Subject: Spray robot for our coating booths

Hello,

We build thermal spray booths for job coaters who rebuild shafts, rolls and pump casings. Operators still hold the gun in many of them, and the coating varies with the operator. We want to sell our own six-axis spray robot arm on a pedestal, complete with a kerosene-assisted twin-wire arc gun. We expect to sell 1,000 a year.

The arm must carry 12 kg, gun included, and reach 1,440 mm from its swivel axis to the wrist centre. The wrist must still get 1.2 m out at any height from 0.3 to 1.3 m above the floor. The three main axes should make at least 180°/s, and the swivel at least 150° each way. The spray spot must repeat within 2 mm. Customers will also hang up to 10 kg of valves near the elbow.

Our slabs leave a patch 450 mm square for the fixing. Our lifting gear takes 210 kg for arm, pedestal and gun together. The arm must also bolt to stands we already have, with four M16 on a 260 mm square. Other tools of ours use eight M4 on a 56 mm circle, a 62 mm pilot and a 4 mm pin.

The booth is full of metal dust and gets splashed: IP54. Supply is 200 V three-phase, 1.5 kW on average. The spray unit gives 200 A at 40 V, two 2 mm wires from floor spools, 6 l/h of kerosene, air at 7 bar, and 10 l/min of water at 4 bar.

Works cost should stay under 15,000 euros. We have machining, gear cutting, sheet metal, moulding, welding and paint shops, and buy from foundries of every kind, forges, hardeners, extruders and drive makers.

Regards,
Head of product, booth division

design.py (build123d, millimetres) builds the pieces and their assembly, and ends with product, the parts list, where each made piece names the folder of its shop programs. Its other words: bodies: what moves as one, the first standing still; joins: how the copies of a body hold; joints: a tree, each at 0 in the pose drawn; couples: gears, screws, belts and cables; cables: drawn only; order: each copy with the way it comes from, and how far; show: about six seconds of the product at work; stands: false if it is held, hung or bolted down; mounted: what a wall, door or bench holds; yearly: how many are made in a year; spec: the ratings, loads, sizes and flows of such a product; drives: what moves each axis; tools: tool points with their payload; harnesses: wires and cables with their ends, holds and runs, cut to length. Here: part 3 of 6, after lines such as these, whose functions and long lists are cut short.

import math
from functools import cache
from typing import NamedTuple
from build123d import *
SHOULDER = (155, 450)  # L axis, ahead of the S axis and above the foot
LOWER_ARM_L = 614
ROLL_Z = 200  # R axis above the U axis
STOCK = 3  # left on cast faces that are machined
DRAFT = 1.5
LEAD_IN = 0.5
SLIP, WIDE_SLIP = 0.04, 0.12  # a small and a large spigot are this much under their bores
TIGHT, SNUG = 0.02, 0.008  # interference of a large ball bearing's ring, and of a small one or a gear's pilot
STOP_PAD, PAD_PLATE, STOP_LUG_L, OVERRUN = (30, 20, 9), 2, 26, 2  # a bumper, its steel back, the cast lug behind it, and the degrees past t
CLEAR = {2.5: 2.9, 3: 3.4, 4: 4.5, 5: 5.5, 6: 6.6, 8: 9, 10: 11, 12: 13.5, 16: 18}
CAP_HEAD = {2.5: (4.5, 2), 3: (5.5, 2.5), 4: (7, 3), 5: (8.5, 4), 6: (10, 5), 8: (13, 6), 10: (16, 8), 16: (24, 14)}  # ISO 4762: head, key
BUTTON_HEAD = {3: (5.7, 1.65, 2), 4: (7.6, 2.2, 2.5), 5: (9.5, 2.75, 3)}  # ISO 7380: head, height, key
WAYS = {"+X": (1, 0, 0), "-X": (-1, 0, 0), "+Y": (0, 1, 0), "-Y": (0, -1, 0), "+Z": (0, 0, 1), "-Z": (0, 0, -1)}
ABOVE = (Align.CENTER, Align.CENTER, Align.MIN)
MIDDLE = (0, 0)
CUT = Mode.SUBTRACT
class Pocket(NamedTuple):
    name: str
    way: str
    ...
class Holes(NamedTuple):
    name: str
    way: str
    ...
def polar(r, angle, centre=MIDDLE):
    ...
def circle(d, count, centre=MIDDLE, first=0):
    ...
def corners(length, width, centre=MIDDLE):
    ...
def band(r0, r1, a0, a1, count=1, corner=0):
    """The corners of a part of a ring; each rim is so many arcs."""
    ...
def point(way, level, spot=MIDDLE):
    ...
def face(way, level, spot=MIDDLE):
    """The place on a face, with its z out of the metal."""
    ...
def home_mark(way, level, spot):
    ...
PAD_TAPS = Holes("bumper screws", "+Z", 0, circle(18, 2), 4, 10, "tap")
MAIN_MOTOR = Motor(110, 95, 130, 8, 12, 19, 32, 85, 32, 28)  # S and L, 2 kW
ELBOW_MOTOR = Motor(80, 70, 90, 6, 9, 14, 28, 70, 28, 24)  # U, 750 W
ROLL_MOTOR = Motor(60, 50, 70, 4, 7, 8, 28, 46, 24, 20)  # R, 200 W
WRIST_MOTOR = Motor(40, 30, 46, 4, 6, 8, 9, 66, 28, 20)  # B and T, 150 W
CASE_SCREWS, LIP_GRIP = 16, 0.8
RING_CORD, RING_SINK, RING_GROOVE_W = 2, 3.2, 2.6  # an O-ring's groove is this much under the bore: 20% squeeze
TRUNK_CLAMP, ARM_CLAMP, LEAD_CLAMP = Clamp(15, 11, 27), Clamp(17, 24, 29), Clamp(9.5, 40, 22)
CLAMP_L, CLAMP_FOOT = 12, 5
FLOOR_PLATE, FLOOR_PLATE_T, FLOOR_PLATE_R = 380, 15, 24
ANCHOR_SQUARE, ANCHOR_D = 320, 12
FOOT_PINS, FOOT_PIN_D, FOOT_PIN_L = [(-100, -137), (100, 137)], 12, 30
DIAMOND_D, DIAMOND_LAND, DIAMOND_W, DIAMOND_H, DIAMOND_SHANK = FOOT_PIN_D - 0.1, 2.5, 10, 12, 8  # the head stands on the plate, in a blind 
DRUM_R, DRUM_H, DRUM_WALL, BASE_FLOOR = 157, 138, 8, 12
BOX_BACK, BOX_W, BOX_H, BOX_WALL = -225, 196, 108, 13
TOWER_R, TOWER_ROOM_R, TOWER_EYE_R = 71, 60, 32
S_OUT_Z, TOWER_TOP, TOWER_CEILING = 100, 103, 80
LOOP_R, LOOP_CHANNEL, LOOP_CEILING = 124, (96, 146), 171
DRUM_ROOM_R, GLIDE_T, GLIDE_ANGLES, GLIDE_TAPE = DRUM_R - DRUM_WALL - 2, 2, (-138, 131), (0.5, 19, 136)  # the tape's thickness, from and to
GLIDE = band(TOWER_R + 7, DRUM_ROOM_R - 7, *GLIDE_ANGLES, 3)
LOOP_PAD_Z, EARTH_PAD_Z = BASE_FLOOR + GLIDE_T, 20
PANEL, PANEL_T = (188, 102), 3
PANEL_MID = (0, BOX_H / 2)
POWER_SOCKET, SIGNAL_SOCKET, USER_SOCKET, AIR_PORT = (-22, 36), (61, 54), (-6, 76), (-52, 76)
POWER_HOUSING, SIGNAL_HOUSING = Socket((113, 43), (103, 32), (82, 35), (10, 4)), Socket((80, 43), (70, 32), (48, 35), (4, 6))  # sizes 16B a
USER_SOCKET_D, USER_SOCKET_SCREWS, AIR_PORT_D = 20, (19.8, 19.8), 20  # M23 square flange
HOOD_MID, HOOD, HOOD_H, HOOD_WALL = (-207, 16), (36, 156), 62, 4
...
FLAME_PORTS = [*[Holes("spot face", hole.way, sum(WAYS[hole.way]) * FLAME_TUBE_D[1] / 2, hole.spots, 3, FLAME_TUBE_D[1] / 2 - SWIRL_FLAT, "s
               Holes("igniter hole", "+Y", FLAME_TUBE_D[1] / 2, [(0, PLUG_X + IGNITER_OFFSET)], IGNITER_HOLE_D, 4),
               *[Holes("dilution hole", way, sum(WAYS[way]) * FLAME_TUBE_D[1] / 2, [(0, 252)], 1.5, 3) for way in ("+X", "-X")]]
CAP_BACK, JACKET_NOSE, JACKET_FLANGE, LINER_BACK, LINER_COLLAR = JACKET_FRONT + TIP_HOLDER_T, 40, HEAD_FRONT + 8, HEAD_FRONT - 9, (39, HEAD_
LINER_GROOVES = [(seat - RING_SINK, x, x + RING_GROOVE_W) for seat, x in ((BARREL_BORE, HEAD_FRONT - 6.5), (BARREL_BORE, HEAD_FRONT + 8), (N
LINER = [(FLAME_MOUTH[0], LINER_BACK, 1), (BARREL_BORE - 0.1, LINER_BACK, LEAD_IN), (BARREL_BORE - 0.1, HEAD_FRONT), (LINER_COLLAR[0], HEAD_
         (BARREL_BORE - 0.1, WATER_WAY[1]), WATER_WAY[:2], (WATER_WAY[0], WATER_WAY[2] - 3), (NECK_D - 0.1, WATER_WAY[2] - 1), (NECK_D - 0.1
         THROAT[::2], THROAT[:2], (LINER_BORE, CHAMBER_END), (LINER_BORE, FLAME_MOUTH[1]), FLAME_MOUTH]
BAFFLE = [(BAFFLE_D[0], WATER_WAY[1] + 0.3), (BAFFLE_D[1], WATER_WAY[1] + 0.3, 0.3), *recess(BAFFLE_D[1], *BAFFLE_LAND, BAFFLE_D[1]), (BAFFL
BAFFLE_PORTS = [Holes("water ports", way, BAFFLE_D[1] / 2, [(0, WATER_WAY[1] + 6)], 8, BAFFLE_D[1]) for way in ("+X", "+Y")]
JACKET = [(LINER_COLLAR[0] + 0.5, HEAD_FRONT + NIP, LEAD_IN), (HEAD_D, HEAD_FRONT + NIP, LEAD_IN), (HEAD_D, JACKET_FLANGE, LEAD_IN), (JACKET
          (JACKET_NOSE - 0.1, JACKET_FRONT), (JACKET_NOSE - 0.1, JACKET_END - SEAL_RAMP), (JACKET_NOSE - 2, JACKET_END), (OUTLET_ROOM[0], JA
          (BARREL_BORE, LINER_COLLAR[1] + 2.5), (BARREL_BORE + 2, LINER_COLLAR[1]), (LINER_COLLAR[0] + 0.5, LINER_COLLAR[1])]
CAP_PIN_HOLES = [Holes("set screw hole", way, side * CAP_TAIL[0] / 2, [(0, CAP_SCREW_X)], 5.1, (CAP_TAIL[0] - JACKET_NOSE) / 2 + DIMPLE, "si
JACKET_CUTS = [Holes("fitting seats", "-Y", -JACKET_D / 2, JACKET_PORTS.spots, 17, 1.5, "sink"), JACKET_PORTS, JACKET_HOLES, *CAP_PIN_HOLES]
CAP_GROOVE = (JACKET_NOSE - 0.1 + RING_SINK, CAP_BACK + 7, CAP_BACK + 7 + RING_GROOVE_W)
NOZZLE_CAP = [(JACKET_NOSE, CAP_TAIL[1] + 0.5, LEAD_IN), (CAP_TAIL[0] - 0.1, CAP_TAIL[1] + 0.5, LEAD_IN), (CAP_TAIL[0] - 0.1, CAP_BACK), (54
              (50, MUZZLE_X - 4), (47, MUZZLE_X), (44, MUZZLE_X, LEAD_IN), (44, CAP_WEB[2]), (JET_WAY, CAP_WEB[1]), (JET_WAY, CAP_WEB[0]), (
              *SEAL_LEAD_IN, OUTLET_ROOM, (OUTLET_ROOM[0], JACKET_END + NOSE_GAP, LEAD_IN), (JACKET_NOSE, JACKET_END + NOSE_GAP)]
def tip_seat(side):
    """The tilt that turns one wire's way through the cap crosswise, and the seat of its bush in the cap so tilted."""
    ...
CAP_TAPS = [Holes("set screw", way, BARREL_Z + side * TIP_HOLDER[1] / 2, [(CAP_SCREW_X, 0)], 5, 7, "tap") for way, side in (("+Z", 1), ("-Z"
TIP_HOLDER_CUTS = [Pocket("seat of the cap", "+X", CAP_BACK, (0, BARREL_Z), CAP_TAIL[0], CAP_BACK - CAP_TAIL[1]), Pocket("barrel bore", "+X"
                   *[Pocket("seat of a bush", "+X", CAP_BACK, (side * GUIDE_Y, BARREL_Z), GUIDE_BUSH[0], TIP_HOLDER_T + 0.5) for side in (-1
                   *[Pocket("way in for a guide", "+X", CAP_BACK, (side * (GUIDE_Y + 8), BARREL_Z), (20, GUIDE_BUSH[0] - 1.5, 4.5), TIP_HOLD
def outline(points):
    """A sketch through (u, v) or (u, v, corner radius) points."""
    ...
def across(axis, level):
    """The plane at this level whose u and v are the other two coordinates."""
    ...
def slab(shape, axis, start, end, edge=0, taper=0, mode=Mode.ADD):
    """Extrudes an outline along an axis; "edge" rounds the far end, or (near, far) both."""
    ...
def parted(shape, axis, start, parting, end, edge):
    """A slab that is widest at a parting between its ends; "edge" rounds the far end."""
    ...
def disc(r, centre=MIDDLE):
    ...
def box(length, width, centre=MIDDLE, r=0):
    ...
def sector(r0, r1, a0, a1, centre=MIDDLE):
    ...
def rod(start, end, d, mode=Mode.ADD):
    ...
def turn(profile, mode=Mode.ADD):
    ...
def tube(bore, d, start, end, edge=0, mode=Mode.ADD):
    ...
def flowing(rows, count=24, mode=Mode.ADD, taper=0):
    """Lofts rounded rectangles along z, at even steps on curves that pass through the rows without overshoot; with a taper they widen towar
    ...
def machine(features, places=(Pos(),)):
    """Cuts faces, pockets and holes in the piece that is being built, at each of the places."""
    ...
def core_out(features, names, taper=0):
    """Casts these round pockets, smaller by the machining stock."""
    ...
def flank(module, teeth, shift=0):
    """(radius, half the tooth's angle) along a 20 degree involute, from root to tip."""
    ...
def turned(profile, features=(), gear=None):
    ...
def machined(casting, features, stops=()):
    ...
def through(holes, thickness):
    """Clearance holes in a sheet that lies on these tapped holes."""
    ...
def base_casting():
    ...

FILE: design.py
def make_base():
    with BuildPart() as base:
        add(base_casting())
        tube(0, 520, -STOCK - 1, 0, mode=CUT)
        tube(0, 2 * TOWER_ROOM_R - 1, TOWER_CEILING - STOCK - 1, TOWER_CEILING, mode=CUT)
        machine(BASE_CUTS + BASE_JIG_HOLES)
        machine([PAD_TAPS], S_STOP_SEATS)
    return base.part


GLIDE_OPENINGS = [through(GLIDE_TAPS, GLIDE_T), Holes("drains", "+Z", LOOP_PAD_Z, [spot for spot in DRAIN_HOLES.spots if spot[0] > -1], CLEAR[8], GLIDE_T)]


def make_glide_sheet():
    with BuildPart() as sheet:
        slab(GLIDE, "Z", BASE_FLOOR, LOOP_PAD_Z)
        machine(GLIDE_OPENINGS)
    return sheet.part


PANEL_FACE = BOX_BACK - PANEL_T
SOCKET_TAPS = Holes("socket screws", "-X", PANEL_FACE, corners(*POWER_HOUSING.screws, POWER_SOCKET) + corners(*SIGNAL_HOUSING.screws[::-1], SIGNAL_SOCKET), 4, PANEL_T, "tap")
INLET_TAPS = Holes("user socket screws", "-X", PANEL_FACE, corners(*USER_SOCKET_SCREWS, USER_SOCKET), 2.5, PANEL_T, "tap")
PANEL_OPENINGS = [through(PANEL_TAPS, PANEL_T), Holes("user socket", "-X", PANEL_FACE, [USER_SOCKET], USER_SOCKET_D + 0.5, PANEL_T), Holes("air port", "-X", PANEL_FACE, [AIR_PORT], AIR_PORT_D + 0.5, PANEL_T),
                  *[Pocket("socket window", "-X", PANEL_FACE, spot, (*window, 2), PANEL_T) for spot, window in ((POWER_SOCKET, POWER_HOUSING.window), (SIGNAL_SOCKET, SIGNAL_HOUSING.window[::-1]))]]


def make_panel():
    with BuildPart() as panel:
        slab(box(*PANEL, PANEL_MID, 4), "X", PANEL_FACE, BOX_BACK)
        machine(PANEL_OPENINGS + [SOCKET_TAPS, INLET_TAPS])
    return panel.part


@cache
def battery_hood_skin():
    with BuildPart() as skin:
        slab(box(*HOOD, HOOD_MID, 8), "Z", BOX_H - STOCK, BOX_H + HOOD_H, 3, 1)
    return skin.part


def battery_hood_casting():
    with BuildPart() as casting:
        add(battery_hood_skin())
        slab(box(HOOD[0] - 2 * HOOD_WALL, HOOD[1] - 2 * HOOD_WALL, HOOD_MID, 5), "Z", BOX_H - STOCK, BOX_H + HOOD_H - HOOD_WALL, 2, 1, CUT)
        for spot in HOOD_TAPS.spots:
            slab(disc(6, spot), "Z", BOX_H - STOCK, BOX_H + HOOD_H - 3)
    return casting.part


def make_battery_hood():
    return machined(battery_hood_casting(), HOOD_CUTS)


def make_battery_board():
    with BuildPart() as board:
        with BuildSketch():
            Rectangle(*BOARD)
            with Locations(BOARD_HOLES):
                Circle(1.6, mode=CUT)
        extrude(amount=BOARD_T)
    return board.part


# ================================================================ turret
def turret_neck():
    """The hood that rises from the deck and wraps the shoulder motor."""
    with BuildPart() as neck:
        flowing(NECK_ROWS, 8)
        slab(disc(BARREL_R, SHOULDER), "Y", TURRET_FACE - STOCK, 100)
        slab(NECK_SLOPE, "X", 0, 300, mode=CUT)
        flowing([(z - 4, 0, x1 - HOOD_T - 4, NECK_PLATE_Y, 160, 14) for z, _, x1, *_ in NECK_ROWS], 8, CUT)
        slab(disc(BARREL_R - 0.5, SHOULDER), "Y", TURRET_FACE, L_MOTOR_Y + STOCK)
        slab(disc(BARREL_R - HOOD_T, SHOULDER), "Y", 120, L_MOTOR_Y + STOCK, 6, mode=CUT)
        slab(NECK_PLATE, "Y", TURRET_FACE + 0.5, NECK_PLATE_Y + 0.5, (5, 5))
        for stop in L_STOPS:
            slab(stop.lug, "Y", NECK_PLATE_Y - 4, stop.y - STOP_PAD[1] / 2)
    return neck.part

def turret_casting():
    with BuildPart() as casting:
        revolve(Plane.XZ * outline(RIM), Axis.Z)
        slab(DOG_BOSS, "Z", TURRET_Z - STOCK, DOG_BOSS_TOP, 3)
        slab(TURRET_PLAN, "Z", 160, DECK_Z - 1, 7)
        slab(CABLE_BOX_PLAN, "Z", DECK_Z, CABLE_BOX_Z, 4)
        add(turret_neck())
        for eye in EYE_TAPS:
            slab(disc(15, eye.spots[0]), "Z", eye.level - 34, eye.level, 1)
        slab(TROUGH_PLAN, "Z", DECK_Z + 1, TROUGH_FLOOR, 4, mode=CUT)
        slab(MOTOR_WELL, "Z", DECK_Z + 1, WELL_FLOOR, 4, mode=CUT)
        slab(FRONT_WELL, "Z", DECK_Z, WELL_FLOOR - 6, 4, mode=CUT)
        slab(box(MAIN_MOTOR.side + 4, MAIN_MOTOR.side + 4, r=10), "Z", TURRET_Z, DECK_Z, mode=CUT)
        for spot in S_GREASE.spots:
            slab(box(18, 22, (spot[0], spot[1] - 2), 8), "Z", TURRET_Z, DECK_Z, mode=CUT)
        inner, outer = LOOP_CHANNEL
        revolve(Plane.XZ * outline([(inner, TURRET_Z - STOCK), (outer + 1, TURRET_Z - STOCK), (outer, LOOP_CEILING, 3), (inner + 1, LOOP_CEILING, 8)]), Axis.Z, mode=CUT)
        slab(band(inner + 2, outer - 2, 170, 213, corner=6), "Z", TURRET_Z, TROUGH_FLOOR + 6, mode=CUT)  # harness way
        slab(box(50, 26, (0, WINDOW_Z), 11), "X", 130, 180, mode=CUT)
        slab(box(*WELL_DRAIN, WELL_DRAIN_MID, 5), "X", *WELL_DRAIN_X, mode=CUT)
        slab([(-16, 204, 8), (99, 204, 8), (99, 262), (54, 262), (54, 240, 4), (-16, 240, 8)], "Y", TURRET_SIDE - 5, TURRET_SIDE + 22, mode=CUT)
        slab(disc(27, SLEEVE_FOOT[:2]), "Z", SLEEVE_FOOT[2] - 14, DECK_Z + 1, mode=CUT)
        core_out(TURRET_CUTS, ("swivel reducer seat", "room for the reducer flange", "shoulder reducer seat"))
        slab(disc(MAIN_MOTOR.pilot / 2 - STOCK, SHOULDER), "Y", L_SEAT_Y, 0, mode=CUT)
    return casting.part


TURRET_JIG_HOLES = [DECK_TAPS, *EYE_TAPS, home_mark("+Y", RIM_R, (0, TURRET_Z + 5)), home_mark("+X", SHOULDER[0] + BARREL_R, (TURRET_FACE + 6, SHOULDER[1]))]


def make_turret():
    return machined(turret_casting(), TURRET_CUTS + TURRET_JIG_HOLES, L_STOPS)


def make_swivel_dog():
    with BuildPart() as dog:
        slab(box(2 * DOG_FOOT_W, 2 * DOG_FOOT_W, DOG_SEAT.spot), "Z", TURRET_Z, DOG_TAPS.level)
        slab(DOG_TOOTH, "Z", TURRET_Z, DOG_TIP_Z)
        fillet(dog.faces().filter_by(Plane.XY).sort_by(Axis.Z)[1].inner_wires()[0].edges(), DOG_ROOT_R)
        slab(DOG_FOOT, "Z", DOG_TIP_Z, DOG_TAPS.level, mode=Mode.INTERSECT)
        machine([DOG_HOLES, DOG_SEATS])
    return dog.part


def make_motor_plate():
    return turned(MOTOR_PLATE, MOTOR_PLATE_CUTS)


DECK_OPENINGS = [through(DECK_TAPS, DECK_COVER_T), Holes("grommets", "+Z", DECK_Z + DECK_COVER_T, MOTOR_LEAD_WAYS, GROMMET_D, DECK_COVER_T)]


def make_deck_cover():
    with BuildPart() as cover:
        slab(DECK_COVER, "Z", DECK_Z, DECK_Z + DECK_COVER_T)
        machine(DECK_OPENINGS)
    return cover.part


def make_turret_cover():
    with BuildPart() as cover:
        slab(SIDE_COVER, "Y", TURRET_SIDE, TURRET_SIDE - SIDE_COVER_T)
        machine([through(SIDE_COVER_TAPS, SIDE_COVER_T), SLEEVE_CLAMP_TAPS, BRACKET_TAPS])
    return cover.part


BRACKET_BEND_R, BRACKET_SLOTS, BRACKET_SLOT = 6, (-165, -120), (16, 6, 2.5)


def make_hose_bracket():
    y, z, t = TURRET_SIDE - SIDE_COVER_T, BRACKET_AT[1], BRACKET_T
    with BuildPart() as bracket:
        slab([(y, z), (y, z + BRACKET_H - t, BRACKET_BEND_R), (y - t + BRACKET_L, z + BRACKET_H - t), (y - t + BRACKET_L, z + BRACKET_H), (y - t, z + BRACKET_H, BRACKET_BEND_R + t), (y - t, z)],
             "X", BRACKET_AT[0] - BRACKET_W / 2, BRACKET_AT[0] + BRACKET_W / 2)
        machine([through(BRACKET_TAPS, t)] + [Pocket("strap slot", "+Z", z + BRACKET_H, (BRACKET_AT[0], at), BRACKET_SLOT, t) for at in BRACKET_SLOTS])
    return bracket.part


# ================================================================ lower arm
@cache
def arm_box_core():
    """The hollow of the closed box, with the prints that carry it."""
    with BuildPart() as core:
        flowing(BOX_ROWS, 14, taper=2 * DRAFT)
        foot, head = BOX_ROWS[0][0], BOX_ROWS[-1][0]
        slab(box(2 * HUB_R, head - foot, (0, (foot + head) / 2)), "Y", HEAD_PARTING, ARM_SIDE, 0, 2 * DRAFT, Mode.INTERSECT)
        for mid in ARM_WINDOWS:
            slab(disc(ARM_WINDOW_D / 2, mid), "Y", *ARM_PRINT_Y, 0, DRAFT)
    return core.part


@cache
def lower_arm_skin():
    with BuildPart() as skin:
        flowing(ARM_ROWS, taper=DRAFT)
        flowing(CHANNEL_ROWS, mode=CUT, taper=-DRAFT)
        slab(box(300, 2 * LOWER_ARM_L), "Y", ARM_SIDE - STOCK, ARM_SIDE - 20, mode=CUT)
        parted(disc(HUB_R), "Y", HUB_IN + STOCK, HUB_PARTING, HUB_OUT, 12)
        parted(disc(HEAD_R, ARM_HEAD), "Y", HEAD_IN + STOCK, HEAD_PARTING, HEAD_OUT, 8)
        slab(sector(L_STOP_R - STOP_PAD[0] / 2, L_STOP_R + STOP_PAD[0] / 2, *L_LUG), "Y", -116, HUB_IN, 1, DRAFT)
        slab(sector(U_STOP_R - STOP_PAD[0] / 2, U_STOP_R + STOP_PAD[0] / 2, *U_LUG, ARM_HEAD), "Y", -112, U_SEAT_Y - 2 * STOCK, 1, 1)
        core_out(LOWER_ARM_CUTS, ("room for the screw heads", "room for the reducer case", "shoulder carrier seat", "room for the elbow reducer", "elbow carrier seat"), 2 * DRAFT)
        slab(disc(34), "Y", L_OUT_Y + STOCK + 1, L_DRAIN.level, 5, 2 * DRAFT, CUT)
        slab(disc(20, ARM_HEAD), "Y", U_OUT_Y + STOCK + 1, U_DRAIN.level, 4, 2 * DRAFT, CUT)
    return skin.part


def lower_arm_casting():
    with BuildPart() as casting:
        add(lower_arm_skin())
        add(arm_box_core(), mode=CUT)
    return casting.part


ARM_MARKS = [home_mark("+X", HUB_R, (HUB_IN - 6, 0)), home_mark("-X", -HEAD_R, (HEAD_IN - 6, LOWER_ARM_L))]


def make_lower_arm():
    return machined(lower_arm_casting(), LOWER_ARM_CUTS + ARM_MARKS)


def make_harness_cover():
    with BuildPart() as cover:
        slab(ARM_COVER, "Y", ARM_SIDE, ARM_SIDE - ARM_COVER_T)
        machine([through(ARM_COVER_TAPS, ARM_COVER_T)])
    return cover.part


# ================================================================ elbow
def slanted(size, r):
    """A rounded rectangle that lies along the elbow housing's neck."""
    return [(*polar(v, USER_ANGLE + 90, polar(u, USER_ANGLE, USER_MID)), r) for u, v in corners(*size)]


def elbow_casting():
    with BuildPart() as casting:
        slab(disc(ELBOW_R), "Y", U_SEAT_Y - STOCK, ELBOW_FAR + 1, 6)
        slab(ELBOW_NECK, "Y", U_SEAT_Y + 1, ELBOW_FAR, (7, 5))
        slab(disc(ROLL_R, ROLL_AXIS), "X", ROLL_BACK - STOCK, ROLL_FRONT + STOCK)
        slab(LOBE, "Y", -10, LOBE_Y - STOCK)
        for x in LOAD_PADS:
            slab(box(20, 98, (x, 0), 9.5), "Z", ROLL_Z + 50, LOAD_PAD_Z + STOCK)
        for stop in U_STOPS:
            slab(stop.lug, "Y", U_SEAT_Y + 22, stop.y - STOP_PAD[1] / 2)
        core_out(ELBOW_CUTS, ("elbow reducer seat", "roll bearing seat"))
        slab(disc(ELBOW_MOTOR.pilot / 2 - STOCK), "Y", U_SEAT_Y, 0, mode=CUT)
        slab(disc(ELBOW_R - 11), "Y", ELBOW_FAR + 2, U_MOTOR_Y + STOCK, 4, mode=CUT)
        slab(disc(53, ROLL_AXIS), "X", ROLL_BACK - STOCK - 1, ROLL_FRONT, mode=CUT)
        slab(box(100, 85, (ROLL_DRIVE[0] + 7.5, ROLL_Z), 42), "X", ROLL_BACK - STOCK - 1, 194, 6, mode=CUT)
        slab(slanted(USER_ROOM, 10), "Y", ELBOW_FAR + 1, U_SEAT_Y + 11, 5, mode=CUT)
        rod(*CABLE_WAY, CUT)
        for way in LEAD_WAYS:
            rod(*way, LEAD_WAY_D, CUT)
    return casting.part


ELBOW_JIG_HOLES = [GEAR_COVER_TAPS, home_mark("-X", -ELBOW_R, (U_SEAT_Y + 4, 0))]


def make_elbow_housing():
    return machined(elbow_casting(), ELBOW_CUTS + ELBOW_JIG_HOLES, U_STOPS)


def dome_body(wall=0):
    """The dome and its snout, less a wall."""
    with BuildPart() as body:
        foot, crown = (Face(outline(rim).outer_wire().offset_2d(-wall * 1.2)) if wall else outline(rim) for rim in (DOME_FOOT, DOME_CROWN))
        loft([across("Y", LOBE_Y - 10) * foot, across("Y", LOBE_Y - DOME_H + wall) * crown])
        fillet(body.faces().sort_by(Axis.Y)[0].edges(), 8 - wall)
        slab(foot, "Y", LOBE_Y - 10, LOBE_Y + STOCK + wall)
        r = SNOUT_R - wall
        with BuildSketch(Location(point("+Y", LOBE_Y, SNOUT_END)) * Rot(0, 90 - SNOUT_ANGLE, 0) * Pos(0, 0, -wall)):
            add(outline([(-r, STOCK + wall), (r, STOCK + wall), (r, -ARM_CLAMP.height - r, r - 1), (-r, -ARM_CLAMP.height - r, r - 1)]))
        snout = extrude(amount=SNOUT_L + 16, dir=point("+Y", 0, polar(1, SNOUT_ANGLE)), mode=Mode.PRIVATE)
        nose = snout.faces().sort_by(Axis((0, 0, 0), point("+Y", 0, polar(1, SNOUT_ANGLE))))[-1]
        add(snout.fillet(r - 4, nose.edges().sort_by(Axis.Y)[:-1]))
    return body.part


def dome_casting():
    with BuildPart() as casting:
        with BuildPart(mode=Mode.PRIVATE) as room:
            add(dome_body(DOME_WALL))
            for spot in DOME_TAPS.spots:
                slab(disc(8, spot), "Y", LOBE_Y + 10, LOBE_Y - DOME_H, mode=CUT)
        add(dome_body())
        add(room.part, mode=CUT)
    return casting.part


def make_dome():
    return machined(dome_casting(), DOME_CUTS)


USER_FACE = ELBOW_FAR + USER_PLATE_T
OUTLET_TAPS = Holes("socket screws", "+Y", USER_FACE, corners(*USER_SOCKET_SCREWS, USER_OUTLET), 2.5, USER_PLATE_T, "tap")
USER_OPENINGS = [through(USER_TAPS, USER_PLATE_T), Holes("user socket", "+Y", USER_FACE, [USER_OUTLET], USER_SOCKET_D + 0.5, USER_PLATE_T), Holes("air port", "+Y", USER_FACE, [AIR_OUTLET], AIR_PORT_D + 0.5, USER_PLATE_T)]


def make_user_plate():
    with BuildPart() as plate:
        slab(slanted(USER_PLATE, 6), "Y", ELBOW_FAR, USER_FACE)
        machine(USER_OPENINGS + [OUTLET_TAPS])
    return plate.part


@cache
def gear_cover_skin():
    with BuildPart() as skin:
        slab(disc(ROLL_R, ROLL_AXIS), "X", ROLL_BACK + STOCK, GEAR_COVER_BACK - 1, 3, DRAFT)
        slab(box(104, 132, (LOBE_Y + 53, ROLL_Z), 16), "X", ROLL_BACK + STOCK, GEAR_COVER_BACK - 2, 3, DRAFT)
        slab(disc(SPOUT_R, ROLL_AXIS), "X", GEAR_COVER_BACK, SPOUT_END, 5, 4)
        slab(box(36, 13, (0, LEDGE_Z - 3.8), 2), "X", GEAR_COVER_BACK, LEDGE_X - 11, 0, 0.8)
    return skin.part


def gear_cover_casting():
    with BuildPart() as casting:
        add(gear_cover_skin())
        with Locations(face("+X", 0, ROLL_AXIS)):
            add(turned([(0, SPOUT_END - 1), (72, SPOUT_END - 1), (ROLL_BORE, GEAR_COVER_BACK - 6), (ROLL_BORE, ROLL_BACK + 4), (0, ROLL_BACK + 4)]), mode=CUT)
        slab(disc(ROLL_UNIT["pilot"] / 2 - STOCK, ROLL_DRIVE), "X", GEAR_COVER_BACK - 5, ROLL_BACK + 5, mode=CUT)
    return casting.part


LEDGE_SEAT = Pocket("bracket seat", "+Z", LEDGE_Z + STOCK, (LEDGE_X, 0), (36, 58, 9.4), STOCK)


def make_gear_cover():
    return machined(gear_cover_casting(), GEAR_COVER_CUTS + [LEDGE_SEAT, LEDGE_TAPS])


def make_lead_bracket():
    (back, front), t = LEAD_BRACKET_X, LEAD_BRACKET_T
    with BuildPart() as bracket:
        slab([(back, LEDGE_Z), (front, LEDGE_Z, 2 * t), (front, LEAD_BRACKET_TOP), (front - t, LEAD_BRACKET_TOP), (front - t, LEDGE_Z + t, t), (back, LEDGE_Z + t)], "Y", -LEAD_BRACKET_W / 2, LEAD_BRACKET_W / 2)
        fillet(bracket.edges().filter_by(Axis.X).group_by(Axis.Z)[-1], LEAD_BRACKET_TOP - ROLL_Z)
        machine([through(LEDGE_TAPS, t), LEAD_CLAMP_TAPS, LEAD_TUBE_HOLE])
    return bracket.part


def make_lead_tube():
    with BuildPart() as way:
        tube(*LEAD_TUBE, *LEAD_TUBE_X)
    return way.part


def make_seal_retainer():
    return turned(RETAINER, RETAINER_CUTS + [RETAINER_MARK])


def make_roll_shaft():
    return turned(ROLL_SHAFT, ROLL_SHAFT_CUTS)


def make_roll_wheel():
    return turned(ROLL_WHEEL_BLANK, [ROLL_WHEEL_HOLES], ROLL_WHEEL)


def make_roll_pinion():
    return turned(ROLL_PINION_BLANK, [ROLL_PINION_HOLES], ROLL_PINION)


# ================================================================ forearm
def forearm_casting():
    with BuildPart() as casting:
        slab(disc(ROOT_R), "X", ROOT - STOCK, -320)
        slab(CHIN, "Y", -CHEEK_OUT, CHEEK_OUT, mode=CUT)
        slab(FOREARM_SIDE, "Y", -CHEEK_OUT - STOCK, CHEEK_OUT + STOCK)
        slab(TUNNEL, "Z", -90, TUNNEL_TOP, 4, mode=CUT)
        slab(YOKE_GAP, "Z", 0, 130, mode=CUT)
        slab(MOTOR_ROOM, "Y", -MOTOR_ROOM_Y, MOTOR_ROOM_Y, (3, 3), mode=CUT)
        for way, spot, length in FOREARM_WINDOWS:
            slab(box(length, 44, spot, 4), "Y", 0, WAYS[way][1] * 90, mode=CUT)
        slab(disc(ROLL_BORE / 2), "X", ROOT - 5, ROOT + 30, mode=CUT)
        slab(box(*FLOOR_SLOT_SIZE[:2], FLOOR_SLOT, FLOOR_SLOT_SIZE[2]), "Z", TUNNEL_TOP - 1, 60, mode=CUT)  # motor lead way
        slab(disc(B_SPIGOT / 2 - STOCK), "Y", 0, -90, mode=CUT)
        slab(disc(T_SPIGOT / 2 - STOCK), "Y", 0, 90, mode=CUT)
    return casting.part


FOREARM_JIG_HOLES = [TUNNEL_CLAMP_TAPS, home_mark("-Z", -ROOT_R, (ROOT + 5, 0)), home_mark("+X", YOKE_R, ((CHEEK_IN + CHEEK_OUT) / 2, 0))]


def make_forearm():
    return machined(forearm_casting(), FOREARM_CUTS + FOREARM_JIG_HOLES)


@cache
def side_cover_skin(side):
    with BuildPart() as skin:
        slab(FOREARM_SIDE, "Y", side * (CHEEK_OUT - STOCK), side * (CHEEK_OUT + COVER_H), 3, 1)
    return skin.part


def side_cover_casting(side):
    with BuildPart() as casting:
        add(side_cover_skin(side))
        slab(Face(outline(FOREARM_SIDE).outer_wire().offset_2d(-COVER_WALL - 0.5)), "Y", side * (CHEEK_OUT - STOCK - 1), side * (CHEEK_OUT + COVER_H - COVER_WALL), 2, mode=CUT)
        for spot in COVER_SPOTS:
            slab(disc(5, spot), "Y", side * (CHEEK_OUT - STOCK), side * (CHEEK_OUT + COVER_H - 3))
    return casting.part


def make_near_cover():
    return machined(side_cover_casting(-1), side_cover_cuts(-1))


def make_far_cover():
    return machined(mirror(side_cover_casting(-1), Plane.XZ), side_cover_cuts(1))


MOUNT_OPENINGS = [Holes("motor pilot", "+Z", MOUNT_T, [MIDDLE], WRIST_MOTOR.pilot + 0.3, MOUNT_T), *[Pocket("tension slot", "+Z", MOUNT_T, spot, (7.5, 4.5, 2.2), MOUNT_T) for spot in corners(*MOUNT_SCREWS)]]
MOUNT_TAPS = Holes("motor screws", "+Z", MOUNT_T, circle(WRIST_MOTOR.circle, 2, first=45), 4, MOUNT_T, "tap")


def make_motor_mount():
    with BuildPart() as mount:
        slab(box(*MOUNT, r=4), "Z", 0, MOUNT_T)
        machine(MOUNT_OPENINGS + [MOUNT_TAPS])
    return mount.part


def make_bend_housing():
    return turned(BEND_HOUSING, BEND_HOUSING_CUTS)

def make_trunnion():
    return turned(TRUNNION, TRUNNION_CUTS)


def make_input_shaft():
    return turned(INPUT_SHAFT, INPUT_SHAFT_CUTS)


# ================================================================ wrist
def wrist_casting():
    with BuildPart() as casting:
        slab(WRIST_WEB, "Y", -24, 24, (6, 6))
        slab([(WRIST_BACK - STOCK, -37, 24), (37, -37, 34), (37, 37, 34), (WRIST_BACK - STOCK, 37, 24)], "Y", B_EAR_Y - STOCK, -16, 5)
        slab((disc(BEND_FLANGE_D / 2 + STOCK) & Face.make_rect(38, 2 * BEND_FLANGE_D)).faces()[0], "Y", B_EAR_Y - STOCK, EAR_SEATS.level - EAR_SEATS.depth + 2)
        slab(box(52, 54, (T_EAR_Y + STOCK - 26, 0), 7), "X", WRIST_BACK - STOCK, 55)
        slab(disc(22), "X", WRIST_BACK - 5, WRIST_FRONT, mode=CUT)
        revolve(outline([(x, r, *corner) for r, x, *corner in WRIST_SHELL]), Axis.X)
    return casting.part


def make_wrist_body():
    return machined(wrist_casting(), WRIST_CUTS + T_GREASE)


def make_bend_flange():
    return turned(BEND_FLANGE, BEND_FLANGE_CUTS)


def make_mesh_ring():
    return turned(MESH_RING, MESH_RING_CUTS)


def make_seal_holder():
    return turned(SEAL_HOLDER, SEAL_HOLDER_CUTS)


def make_tool_flange():
    return turned(TOOL_FLANGE, TOOL_FLANGE_CUTS + [FLANGE_LIGHTENING])


def make_ring_gear():
    return turned(RING_GEAR_BLANK, [RING_GEAR_TAPS], RING_GEAR)


def make_clamp_ring():
    return turned(CLAMP_RING, CLAMP_RING_CUTS)


def make_pinion_shaft():
    return turned(PINION_SHAFT, PINION_SHAFT_CUTS, T_PINION)


# ================================================================ spray gun
ADAPTER = [(-ADAPTER_R, -ADAPTER_R, ADAPTER_R - 1), (ADAPTER_L, -ADAPTER_R, 6), (ADAPTER_L, ADAPTER_R, 6), (-ADAPTER_R, ADAPTER_R, ADAPTER_R - 1)]


def make_gun_adapter():
    with BuildPart() as adapter:
        slab(ADAPTER, "Z", ADAPTER_UNDER, ADAPTER_TOP)
        machine(ADAPTER_CUTS)
    return adapter.part


def make_feed_housing():
    with BuildPart() as housing:
        slab(FEED_SIDE, "Y", FEED_NEAR, FEED_FAR)
        machine(FEED_CUTS + FEED_JIG_HOLES + [STAY_SEATS])
        for way in WIRE_WAYS:
            rod(*way, CUT)
    return housing.part


def make_feed_lid():
    with BuildPart() as lid:
        slab(FEED_SIDE, "Y", FEED_NEAR, FEED_NEAR - FEED_LID_T)
        machine([through(FEED_LID_TAPS, FEED_LID_T)])
    return lid.part


def make_far_feed_lid():
    with BuildPart() as lid:
        slab(FAR_LID, "Y", FEED_FAR, FEED_FAR + FEED_LID_T)
        machine([through(FAR_LID_TAPS, FEED_LID_T)])
    return lid.part


def make_terminal_shroud():
    with BuildPart() as shroud:
        slab(SHROUD, "X", FEED_FRONT, SHROUD_FRONT)
        machine(SHROUD_CUTS)
    return shroud.part


def make_shroud_lid():
    with BuildPart() as lid:
        slab(SHROUD, "X", SHROUD_FRONT, SHROUD_FRONT + SHROUD_LID_T)
        machine(SHROUD_LID_CUTS)
    return lid.part


def make_head_plate():
    with BuildPart() as plate:
        slab(box(*HEAD_PLATE[:2], r=HEAD_PLATE[2]), "Z", FEED_FRONT, HEAD_BACK)
        machine(HEAD_PLATE_OPENINGS)
    return plate.part


def make_burner_head():
    return turned(BURNER_HEAD, BURNER_CUTS)


def make_liner():
    with BuildPart() as liner:
        turn(LINER)
        for d, start, end in LINER_GROOVES:
            tube(d, JACKET_D, start, end, mode=CUT)
    return liner.part


def make_flame_tube():
    return turned(FLAME_TUBE, FLAME_PORTS)


def make_baffle():
    return turned(BAFFLE, BAFFLE_PORTS)


def make_water_jacket():
    return turned(JACKET, JACKET_CUTS)


def make_nozzle_cap():
    with BuildPart() as cap:
        turn(NOZZLE_CAP)
        tube(0, *CAP_GROOVE, mode=CUT)
        machine(CAP_PIN_HOLES)
        for tilt, seat in map(tip_seat, (-1, 1)):
            machine(seat, [Rot(*tilt).inverse()])
    return cap.part


def make_tip_holder():
    with BuildPart() as holder:
        slab(box(*TIP_HOLDER[:2], (0, BARREL_Z), TIP_HOLDER[2]), "X", JACKET_FRONT, CAP_BACK)
        machine(TIP_HOLDER_CUTS + CAP_TAPS)
    return holder.part


@cache
def make_arc_terminal():
    with BuildPart() as terminal:
        slab(box(*TERMINAL, TERMINAL_MID), "Z", *TERMINAL_Z)
        machine(TERMINAL_CUTS)
        rod(*TERMINAL_BORE, CUT)
    return terminal.part


def bent_tube(points, d, bore):
    with BuildPart() as bent:
        with BuildLine() as path:
            FilletPolyline(points, radius=GUIDE_BEND_R)
        with BuildSketch(Plane(points[0], z_dir=Vector(points[1]) - Vector(points[0]))):
            Circle(d / 2)
            Circle(bore / 2, mode=CUT)
        sweep(path=path.wire())
    return bent.part


def wire_guide(side):
    with BuildPart() as guide:
        add(bent_tube(guide_path(side), GUIDE_D, GUIDE_D - 2 * GUIDE_WALL))
        rod(on_wire(TIP_GAP + TIP_L - 1, side), on_wire(TIP_GAP + TIP_L + 10, side), 6, CUT)
    return guide.part


def make_near_wire_guide():
    return wire_guide(-1)


def make_far_wire_guide():
    return wire_guide(1)


# ================================================================ bought: servo motors, with the flange face on z = 0 and the shaft downward
def motor_section(m):
    half = m.side / 2
    flat = (m.circle / 2 - CAP_HEAD[m.screw][0] / 2 - 0.8) * math.sqrt(2) - half
    return [(i * u, j * v, 1.5) for i, j, order in ((1, 1, 1), (-1, 1, -1), (-1, -1, 1), (1, -1, -1)) for u, v in ((half, flat), (flat, half))[::order]]


def motor_sockets(m):
    """Mouth, way out and diameter of the power socket and of the encoder socket."""
    end = m.frame_l + m.brake_l + m.encoder_l
    if m is WRIST_MOTOR:
        return [((0, side * 9, end + 8), "+Z", 15) for side in (1, -1)]
    return [((m.side / 2 + 12, 0, m.frame_l + m.brake_l / 2), "+X", 20 if m is MAIN_MOTOR else 16), ((m.side / 2 + 6, 0, end - m.encoder_l / 2), "+X", 14)]


def add_socket(m, k, length):
    mouth, way, d = motor_sockets(m)[k]
    rod(mouth, Vector(mouth) - Vector(WAYS[way]) * length, d)


def shaft_screw(m):
    return {19: 6, 14: 5, 8: 3}[m.shaft]


def d_bore(d, start, end):
    """Cuts a bore with a flat on +x."""
    slab((disc(d / 2) & Pos(-FLAT_DEPTH[d], 0) * Face.make_rect(d, 2 * d)).faces()[0], "Z", start, end, mode=CUT)


def key_outline(m):
    return box(m.shaft / 2, round(m.shaft / 3), (m.shaft / 4 + 2, 0))


@cache
def make_motor_frame(m):
    with BuildPart() as frame:
        slab(box(m.side, m.side, r=m.side / 14), "Z", 0, m.flange)
        slab(motor_section(m), "Z", m.flange, m.frame_l)
        tube(0, m.pilot - SLIP, -2.5, 1, LEAD_IN)
        tube(0, m.side - 8, m.flange + 1, m.frame_l - m.flange, mode=CUT)
        tube(0, 2 * m.shaft + 4, 2, m.frame_l - 1, mode=CUT)
        tube(0, m.shaft + 1.5, -3, m.frame_l, mode=CUT)
        machine([Holes("screws", "+Z", m.flange, circle(m.circle, 4, first=45), CLEAR[m.screw], m.flange)])
    return frame.part


@cache
def make_stator(m):
    start, end, d = m.flange + 2, m.frame_l - m.flange - 1, m.side - 8
    bore, turns = d / 2 + 1, m.frame_l / 9
    return turned([(bore + 2, start, 1), (d - 3, start, 1), (d - 3, start + turns), (d, start + turns), (d, end - turns), (d - 3, end - turns), (d - 3, end, 1), (bore + 2, end, 1),
                   (bore + 2, end - turns), (bore, end - turns), (bore, start + turns), (bore + 2, start + turns)])


@cache
def make_motor_bearing(m):
    with BuildPart() as bearing:
        tube(m.shaft + 1.06, 2 * m.shaft + 4, 0, m.flange - 1, 0.3)
    return bearing.part


@cache
def make_rotor(m):
    top, spare = m.frame_l + m.brake_l + m.encoder_l / 3, 2 + m.frame_l / 9
    with BuildPart() as rotor:
        tube(0, m.shaft, -m.shaft_l, 1, 0.3)
        tube(0, m.shaft + 1, -2, top)
        tube(0, m.shaft + 4, m.flange + 1.05, m.frame_l - m.flange - 0.05)
        tube(0, (m.side - 8) / 2, m.flange + spare, m.frame_l - m.flange - spare)  # magnets
        tube(0, m.side * 0.7, m.frame_l + 4, m.frame_l + 7)  # brake disc
        tube(0, m.side * 0.4, top - 1, top)  # code disc
        if m.shaft > 8:
            slab(key_outline(m), "Z", 2 - m.shaft_l, -8)
        else:
            slab(box(2, m.shaft, (m.shaft / 2 - FLAT_DEPTH[m.shaft] + 1, 0)), "Z", -m.shaft_l, -3, mode=CUT)
        tube(0, shaft_screw(m), -m.shaft_l, 2.5 * shaft_screw(m) - m.shaft_l, mode=CUT)
    return rotor.part


@cache
def make_brake(m):
    with BuildPart() as brake:
        slab(motor_section(m), "Z", m.frame_l, m.frame_l + m.brake_l, (0.5, 1))
        add_socket(m, 0, 13) if m is not WRIST_MOTOR else None
        tube(0, m.shaft + 2, m.frame_l, m.frame_l + m.brake_l, mode=CUT)
        tube(0, m.side * 0.7 + 1, m.frame_l + 3.8, m.frame_l + 7.2, mode=CUT)
        tube(m.side * 0.5, m.side * 0.62, m.frame_l + 7, m.frame_l + m.brake_l - 6, mode=CUT)  # coil
    return brake.part


@cache
def make_encoder(m):
    start, end, d = m.frame_l + m.brake_l, m.frame_l + m.brake_l + m.encoder_l, m.side / 2 + 18
    with BuildPart() as encoder:
        slab(disc(d / 2), "Z", start, end, 2)
        for k in (0, 1) if m is WRIST_MOTOR else (1,):
            add_socket(m, k, m.side / 4)
        tube(0, d - 5, start, end - 2.5, mode=CUT)
        tube(6, d - 4, start + m.encoder_l / 2, start + m.encoder_l / 2 + 1.6)  # reading board
    return encoder.part


# ================================================================ bought: reducers
def stages(r):
    """Where the discs of a cycloidal reducer begin and end, and the circle of its three cranks."""
    return round(0.35 * r.length), round(0.66 * r.length), round(0.58 * r.carrier)


def input_gear_d(m):
    return round(1.47 * m.shaft)


@cache
def make_reducer_case(r):
    low, high, _ = stages(r)
    seat, ring, case, top = r.case - 10, r.carrier + 11, r.case - SLIP, r.length - 4
    return turned([(seat, 4), (case, 4, 1), (case, r.head_z), (r.flange, r.head_z, LEAD_IN), (r.flange, r.seat_z, LEAD_IN), (case, r.seat_z), (case, r.seat_z + 6), (r.case - 3.2, r.seat_z + 6),
                   (r.case - 3.2, r.seat_z + 8.6), (case, r.seat_z + 8.6), (case, top, 1), (seat, top), (seat, high), (ring, high), (ring, low), (seat, low)],
                  [Holes("screws", "+Z", r.seat_z, circle(r.case_circle, CASE_SCREWS), CLEAR[r.case_screw], r.seat_z - r.head_z)])


def carrier_taps(r):
    return Holes("output bolts", "-Z", 0, circle(r.out_circle, r.out_count), r.out_screw, stages(r)[0] - 3)


@cache
def carrier_drain(r):
    """The grease's way out through the middle of the carrier; on the swivel it takes the drain plug itself."""
    return Holes("grease way", "-Z", 0, [MIDDLE], L_DRAIN.d, stages(r)[0])


def make_carrier(r, m):
    (low, high, cranks), d = stages(r), r.carrier - SLIP
    with BuildPart() as carrier:
        tube(0, d, 0, low, LEAD_IN)
        tube(0, d + 6, low - 11, low - 9.05)
        tube(input_gear_d(m) + 3, d, high, r.length - 8)
        tube(d - 4, d + 6, high + 9.05, high + 11)
        for spot in circle(cranks, 3, first=60):
            slab(disc(d / 10, spot), "Z", low, high)
        machine([carrier_taps(r), carrier_drain(r), Holes("cranks", "+Z", r.length - 8, circle(cranks, 3), d / 7, r.length - 8 - high)])
    return carrier.part


@cache
def make_cycloid_disc(r, m):
    (low, high, cranks), d = stages(r), r.carrier - SLIP
    with BuildPart() as wheel:
        slab(disc(r.carrier / 2 + 3.5, (0, 1.5)), "Z", 0.3, (high - low) / 2)
        machine([Holes("ways", "-Z", 0, spots, size, 20) for spots, size in ((circle(cranks, 3, first=60), d / 5 + 6), (circle(cranks, 3), d / 7), ([MIDDLE], input_gear_d(m) + 3))])
    return wheel.part


@cache
def make_crank(r, m):
    low, _, cranks = stages(r)
    with BuildPart() as crank:
        tube(0, (r.carrier - SLIP) / 7, low, r.length - 2)
        tube(0, cranks - input_gear_d(m) - 1, r.length - 7, r.length - 1, LEAD_IN)  # planet wheel
    return crank.part


@cache
def make_main_bearing(r):
    with BuildPart() as bearing:
        tube(r.carrier + SLIP, r.case - 10, 0, 9, 0.6)
    return bearing.part


@cache
def make_input_gear(m):
    with BuildPart() as gear:
        tube(CLEAR[shaft_screw(m)], input_gear_d(m), -m.shaft_l - 8, -4, LEAD_IN)
        tube(0, m.shaft, -m.shaft_l, 0, mode=CUT)
        slab(key_outline(m), "Z", -m.shaft_l, 0, mode=CUT)
    return gear.part


ROLL_OUT_TAPS = Holes("pinion screws", "+Z", ROLL_UNIT["length"], ROLL_PINION_HOLES.spots, 5, 8)
BEND_RACE_TAPS = Holes("housing screws", "+Z", BEND_UNIT["length"], BEND_UNIT_HOLES.spots, 3, 13)
BEND_OUT_TAPS = Holes("output screws", "-Z", 0, BEND_OUT_SEATS.spots, 4, 10)
PULLEY_WEB, BEVEL_WEB, WAVE_WEB = 1.3, 1.6, 2.5
BEND_SEAL = (BEND_UNIT["race"], 78, 3)


def make_roll_reducer_case():
    u = ROLL_UNIT
    return turned([(45, -3), (u["pilot"] - SLIP, -3, 0.3), (u["pilot"] - SLIP, 0), (u["flange"], 0), (u["flange"], u["flange_t"], LEAD_IN), (u["case"], u["flange_t"]), (u["case"], u["length"] - 2, 1),
                   (u["out"] + 0.08, u["length"] - 2), (u["out"] + 0.08, 32), (46, 32), (46, 27), (u["out"] + 0.08, 27), (u["out"] + 0.08, 24), (45, 24)],
                  [Holes("screws", "+Z", u["flange_t"], circle(u["circle"], 6, first=30), CLEAR[4], u["flange_t"])])


def make_roll_flexspline():
    out, top = ROLL_UNIT["out"], ROLL_UNIT["length"]
    return turned([(42, 1), (44, 1), (44, 23, 1), (out, 23), (out, 27.04), (45.9, 27.04), (45.9, 31.96), (out, 31.96), (out, top, LEAD_IN), (ROLL_PILOT, top, LEAD_IN), (ROLL_PILOT, top - 5), (0, top - 5), (0, 21), (42, 21)], [ROLL_OUT_TAPS])


def make_roll_wave_generator():
    with BuildPart() as cam:
        tube(0, 41, -25, -17, LEAD_IN)
        tube(CLEAR[3], 16, -ROLL_MOTOR.shaft_l - WAVE_WEB, -18)
        d_bore(ROLL_MOTOR.shaft, -ROLL_MOTOR.shaft_l, 0)
    return cam.part

def make_bend_spline():
    race, pilot = BEND_UNIT["race"], BEND_OUT_PILOT - SLIP
    return turned([(46, -2), (pilot, -2, 0.3), (pilot, 0), (race, 0, LEAD_IN), (race, 7), (78, 7), (78, 12), (race, 12), (race, 16), (46, 16)], [BEND_OUT_TAPS])


def make_bend_flexspline():
    top, race = BEND_UNIT["length"], BEND_UNIT["race"] + 0.08
    return turned([(BEND_SEAL[1], 2), (BEND_UNIT["flange"], 2, LEAD_IN), (BEND_UNIT["flange"], top, LEAD_IN), (BEND_PILOT, top), (BEND_PILOT, 18.5), (44.4, 18.5), (44.4, 1), (45.4, 1), (45.4, 18.5), (race, 18.5),
                   (race, 12.04), (78.1, 12.04), (78.1, 6.96), (race, 6.96), (race, 2 + BEND_SEAL[2]), (BEND_SEAL[1], 2 + BEND_SEAL[2])], [BEND_RACE_TAPS])


def make_bend_seal():
    bore, d, width = BEND_SEAL
    return turned([(bore + 1, 2), (d, 2), (d, 2 + width), (bore + 1, 2 + width), (bore, 1 + width)])


def make_bend_wave_generator():
    with BuildPart() as cam:
        tube(CLEAR[3], BEND_PILOT - 0.5, BEND_WAVE_Y, 54.5)
        tube(CLEAR[3], 14, NOSE_Y, NOSE_Y + NOSE_L - 0.5)
        d_bore(NOSE_D, NOSE_Y, NOSE_Y + NOSE_L)
    return cam.part


# ================================================================ bought: wrist gearing
@cache
def make_bevel_gear(teeth, mate, hub, back, bore, bore_from):
    """A straight bevel gear with its apex at the origin."""
    cone = math.atan2(teeth, mate)
    reach, c, s = BEVEL_MODULE * math.hypot(teeth, mate) / 2, math.cos(cone), math.sin(cone)
    small, virtual = 1 - BEVEL_FACE / reach, teeth / c
    heel = [(2 * (reach * s + h * c), reach * c - h * s) for h in (BEVEL_MODULE, -2 * BEVEL_MODULE)]
    toe = [(d * small, z * small) for d, z in heel]
    side = flank(BEVEL_MODULE, virtual)
    side.append((side[-1][0] + 0.3, side[-1][1]))
    half = [polar(r, 180 / virtual - a, (-BEVEL_MODULE * virtual / 2, 0)) for r, a in side]
    gap = [Vector(reach * s + h * c, w, reach * c - h * s) for h, w in half + [(h, -w) for h, w in half[::-1]]]
    with BuildPart() as gear:
        turn([(0, toe[1][1]), toe[1], toe[0], heel[0], heel[1], (hub, heel[1][1]), (hub, back), (0, back)])
        tube(0, bore + 1.5, bore_from - BEVEL_WEB, bore_from + 2)
        with Locations(Rot(0, 0, 180 / teeth)), PolarLocations(0, teeth):
            add(Solid.make_loft([Wire.make_polygon([p * k for p in gap]) for k in (small - 0.01, 1.05)], ruled=True), mode=CUT)
        d_bore(bore, bore_from - SHIM, back)
        tube(0, CLEAR[3], 0, back, mode=CUT)
    return gear.part


def pulley_r(teeth):
    return pitch_r(teeth) - 0.38


@cache
def make_pulley(teeth):
    r, low, high = pulley_r(teeth), BELT_Y - 0.5, BELT_Y + BELT_W + 0.5
    with BuildPart() as pulley:
        tube(0, 2 * r, low, high)
        machine([Holes("grooves", "+Z", high, circle(2 * r - 0.4, teeth), 1.9, high - low)])
        tube(0, 14, PULLEY_Y, low)
        if teeth == SMALL_TEETH:
            tube(0, 2 * r + 4, low - 0.8, low)
            tube(0, 2 * r + 4, high, high + 0.8)
        else:
            machine([Holes("lightening", "+Z", high, circle(52, 6), 20, high - low)])
        d_bore(WRIST_MOTOR.shaft, PULLEY_Y, SHAFT_END)
        tube(0, CLEAR[3], PULLEY_Y, high, mode=CUT)
        tube(0, 7, SHAFT_END + PULLEY_WEB, high + 1, mode=CUT)
    return pulley.part


def make_belt(spot, teeth, side):
    def hull(extra):
        r, big, heading = pulley_r(SMALL_TEETH) + extra, pulley_r(teeth) + extra, math.degrees(math.atan2(spot[1], spot[0]))
        wrap = math.degrees(math.acos((big - r) / math.hypot(*spot)))
        ends = [Edge.make_three_point_arc(polar(radius, heading + wrap, at), polar(radius, heading + back, at), polar(radius, heading - wrap, at)) for radius, at, back in ((r, spot, 0), (big, MIDDLE, 180))]
        return Face(Wire(ends + [Edge.make_line(ends[0] @ t, ends[1] @ t) for t in (0, 1)]))
    with BuildPart() as belt:
        slab(hull(1.3), "Y", side * BELT_Y, side * (BELT_Y + BELT_W))
        slab(hull(0.02), "Y", side * BELT_Y, side * (BELT_Y + BELT_W), mode=CUT)
    return belt.part


# ================================================================ bought: bearings, seals, fasteners, fittings
@cache
def make_race(size, outer, rollers=False, groove=0):
    """One ring of a bearing. Where it locates a shaft, crossed rollers are drawn on the inner ring, and balls on the outer, reaching into the inner one's groove."""
    bore, d, width = size
    split = bore + (0.45 if rollers else 0.32) * (d - bore) + (0.08 if outer else 0)
    rise = width / 2 if rollers else -2 * groove
    row = [(split, 0.75 * width), (split + rise, width / 2), (split, 0.25 * width)] if rise else []
    rim = d if outer else bore
    return turned([(split, 0), (rim, 0, 0.3), (rim, width, 0.3), (split, width), *row])


@cache
def make_oil_seal(size):
    bore, d, width = size
    return turned([(bore + 1, 0), (bore + 3, 0), (bore + 3, width - 1.5), (d - 3, width - 1.5), (d - 3, 0), (d, 0, 0.4), (d, width), (bore + 1, width), (bore, width / 3)])


def o_ring_bore(seat):
    return seat - RING_SINK - 0.4


@cache
def make_o_ring(seat):
    with BuildPart() as ring:
        Torus((o_ring_bore(seat) + RING_CORD) / 2, RING_CORD / 2)
    return ring.part


def make_end_cap():
    return turned([(0, 0), (BEVEL_ROOM, 0, 0.4), (BEVEL_ROOM, 5, 0.4), (BEVEL_ROOM - 4, 5), (BEVEL_ROOM - 4, 2), (0, 2)])


@cache
def make_circlip():
    with BuildPart() as clip:
        tube(25, CIRCLIP_GROOVE[0], 0, CIRCLIP_T)
        slab(box(8, 6, (14, 0)), "Z", 0, CIRCLIP_T, mode=CUT)
    return clip.part


def hexagon(flats, start, end, mode=Mode.ADD):
    slab(circle(flats / math.cos(math.radians(30)), 6), "Z", start, end, mode=mode)


@cache
def make_screw(kind, d, length):
    with BuildPart() as screw:
        turn([(0, -length), (d, -length, min(0.12 * d, 0.6)), (d, 0), (0, 0)])
        if kind == "Cap":
            turn([(0, 0), (CAP_HEAD[d][0], 0), (CAP_HEAD[d][0], d, d / 10), (0, d)])
            hexagon(CAP_HEAD[d][1], 0.45 * d, d, CUT)
        elif kind == "Button":
            head, height, key = BUTTON_HEAD[d]
            turn([(0, 0), (head, 0), (head, 0.15 * height), (0.9 * head, 0.4 * height), (0.7 * head, 0.75 * height), (0.45 * head, height), (0, height)])
            hexagon(key, 0.3 * height, height, CUT)
        else:
            hexagon(d / 2, -d / 2, 0, CUT)
    return screw.part


@cache
def make_dowel(d, length):
    return turned([(0, 0), (d, 0, d / 10), (d, length, d / 10), (0, length)])


def make_diamond_pin():
    with BuildPart() as pin:
        turn([(0, 0), (DIAMOND_D, 0), (DIAMOND_D, DIAMOND_H, FOOT_PIN_D / 10), (0, DIAMOND_H)])
        slab([(side * u / 2, side * v / 2) for side in (1, -1) for u, v in ((DIAMOND_LAND, -DIAMOND_D), (DIAMOND_W, 0), (DIAMOND_LAND, DIAMOND_D), (0, FOOT_PIN_D + 1))], "Z", 0, DIAMOND_H, mode=Mode.INTERSECT)
        turn([(0, -DIAMOND_H), (DIAMOND_SHANK + TIGHT, -DIAMOND_H, LEAD_IN), (DIAMOND_SHANK + TIGHT, 0), (0, 0)])
    return pin.part


@cache
def make_ring(bore, d, height):
    return turned([(bore, 0), (d, 0), (d, height), (bore, height)])


def make_anchor():
    with BuildPart() as anchor:
        tube(0, ANCHOR_D, 0, FLOOR_PLATE_T + 28, 0.8)
        tube(0, 24, FLOOR_PLATE_T, FLOOR_PLATE_T + 2.5)
        hexagon(18, FLOOR_PLATE_T + 2.5, FLOOR_PLATE_T + 13)
    return anchor.part


@cache
def make_clamp(c):
    with BuildPart() as clamp:
        slab(box(c.span + 9, CLAMP_L, r=3), "Z", 0, CLAMP_FOOT)
        half = c.bore / 2 + 2
        slab([(-half, 1), (half, 1), (half, c.height + half, half - 1), (-half, c.height + half, half - 1)], "Y", -CLAMP_L / 2, CLAMP_L / 2)
        slab(disc(c.bore / 2, (0, c.height)), "Y", -CLAMP_L, CLAMP_L, mode=CUT)
        machine([Holes("screws", "+Z", CLAMP_FOOT, circle(c.span, 2), CLEAR[4], CLAMP_FOOT)])
    return clamp.part


def make_glide_tape():
    thickness, low, high = GLIDE_TAPE
    with BuildPart() as tape:
        revolve(Rot(0, 0, GLIDE_ANGLES[0]) * (Plane.XZ * outline(box(thickness, high - low, (DRUM_ROOM_R - thickness / 2, (low + high) / 2)))), Axis.Z, GLIDE_ANGLES[1] - GLIDE_ANGLES[0])
    return tape.part


@cache
def make_tube_bush():
    bore, d = LEAD_TUBE
    return turned([(bore - 2, -8), (bore + 0.1, -8, LEAD_IN), (bore + 0.1, 0), (d, 0), (d, 2, LEAD_IN), (bore - 2, 2, 1)])


@cache
def make_bumper():
    with BuildPart() as pad:
        slab(box(*STOP_PAD[:2], r=2), "Z", 0, STOP_PAD[2], 1)
        machine([through(PAD_TAPS, PAD_PLATE), Holes("screw heads", "+Z", STOP_PAD[2], PAD_TAPS.spots, 8, STOP_PAD[2] - PAD_PLATE)])
    return pad.part


def make_rim_seal():
    bore, lip, foot = RIM_SEAL
    return turned([(bore, foot), (lip - 2, foot), (lip - 2, foot + 5), (bore + 4, foot + 6), (lip, TURRET_Z - 1), (lip, TURRET_Z + 0.2), (lip - 2, TURRET_Z + 0.2), (bore, foot + 7)])


def make_mesh_eccentric():
    with BuildPart() as pin:
        tube(0, GEAR_COVER_PINS.d - 0.01, -8, 1, LEAD_IN)
        slab(disc(ECCENTRIC_D / 2 - 0.01, (0, ECCENTRIC_THROW)), "Z", 0, ECCENTRIC_L - 0.1, LEAD_IN)
        hexagon(4, ECCENTRIC_L - 4, ECCENTRIC_L, CUT)
    return pin.part


SOCKET_FLANGE, HOUSING_FOOT, SOCKET_BACK = 3, 5, 14


@cache
def make_heavy_socket(s):
    length, width = s.window
    with BuildPart() as socket:
        slab([(-4, 10, 3), (33, 16, 3), (33, 24, 3), (-4, 19, 3)], "X", -length / 2 - 6, length / 2 + 6)  # locking lever
        slab(box(length + 9, 54), "Z", 0, 30, mode=CUT)
        slab(disc(3, (0, 15)), "X", -length / 2 - 7, length / 2 + 7)
        slab(box(*s.flange, r=4), "Z", 0, HOUSING_FOOT)
        slab(box(length + 8, s.flange[1], r=5), "Z", 0, 28, 1.5)
        slab(box(length - 1, width - 1, r=3), "Z", 0, -SOCKET_BACK)
        slab(box(length, width, r=3), "Z", 28, 14, mode=CUT)
        with Locations((0, 0, 14)), GridLocations(6.4, 27 / s.pins[1], *s.pins):
            Cylinder(0.8, 9, align=ABOVE)
        machine([Holes("screws", "+Z", HOUSING_FOOT, corners(*s.screws), CLEAR[4], HOUSING_FOOT)])
    return socket.part
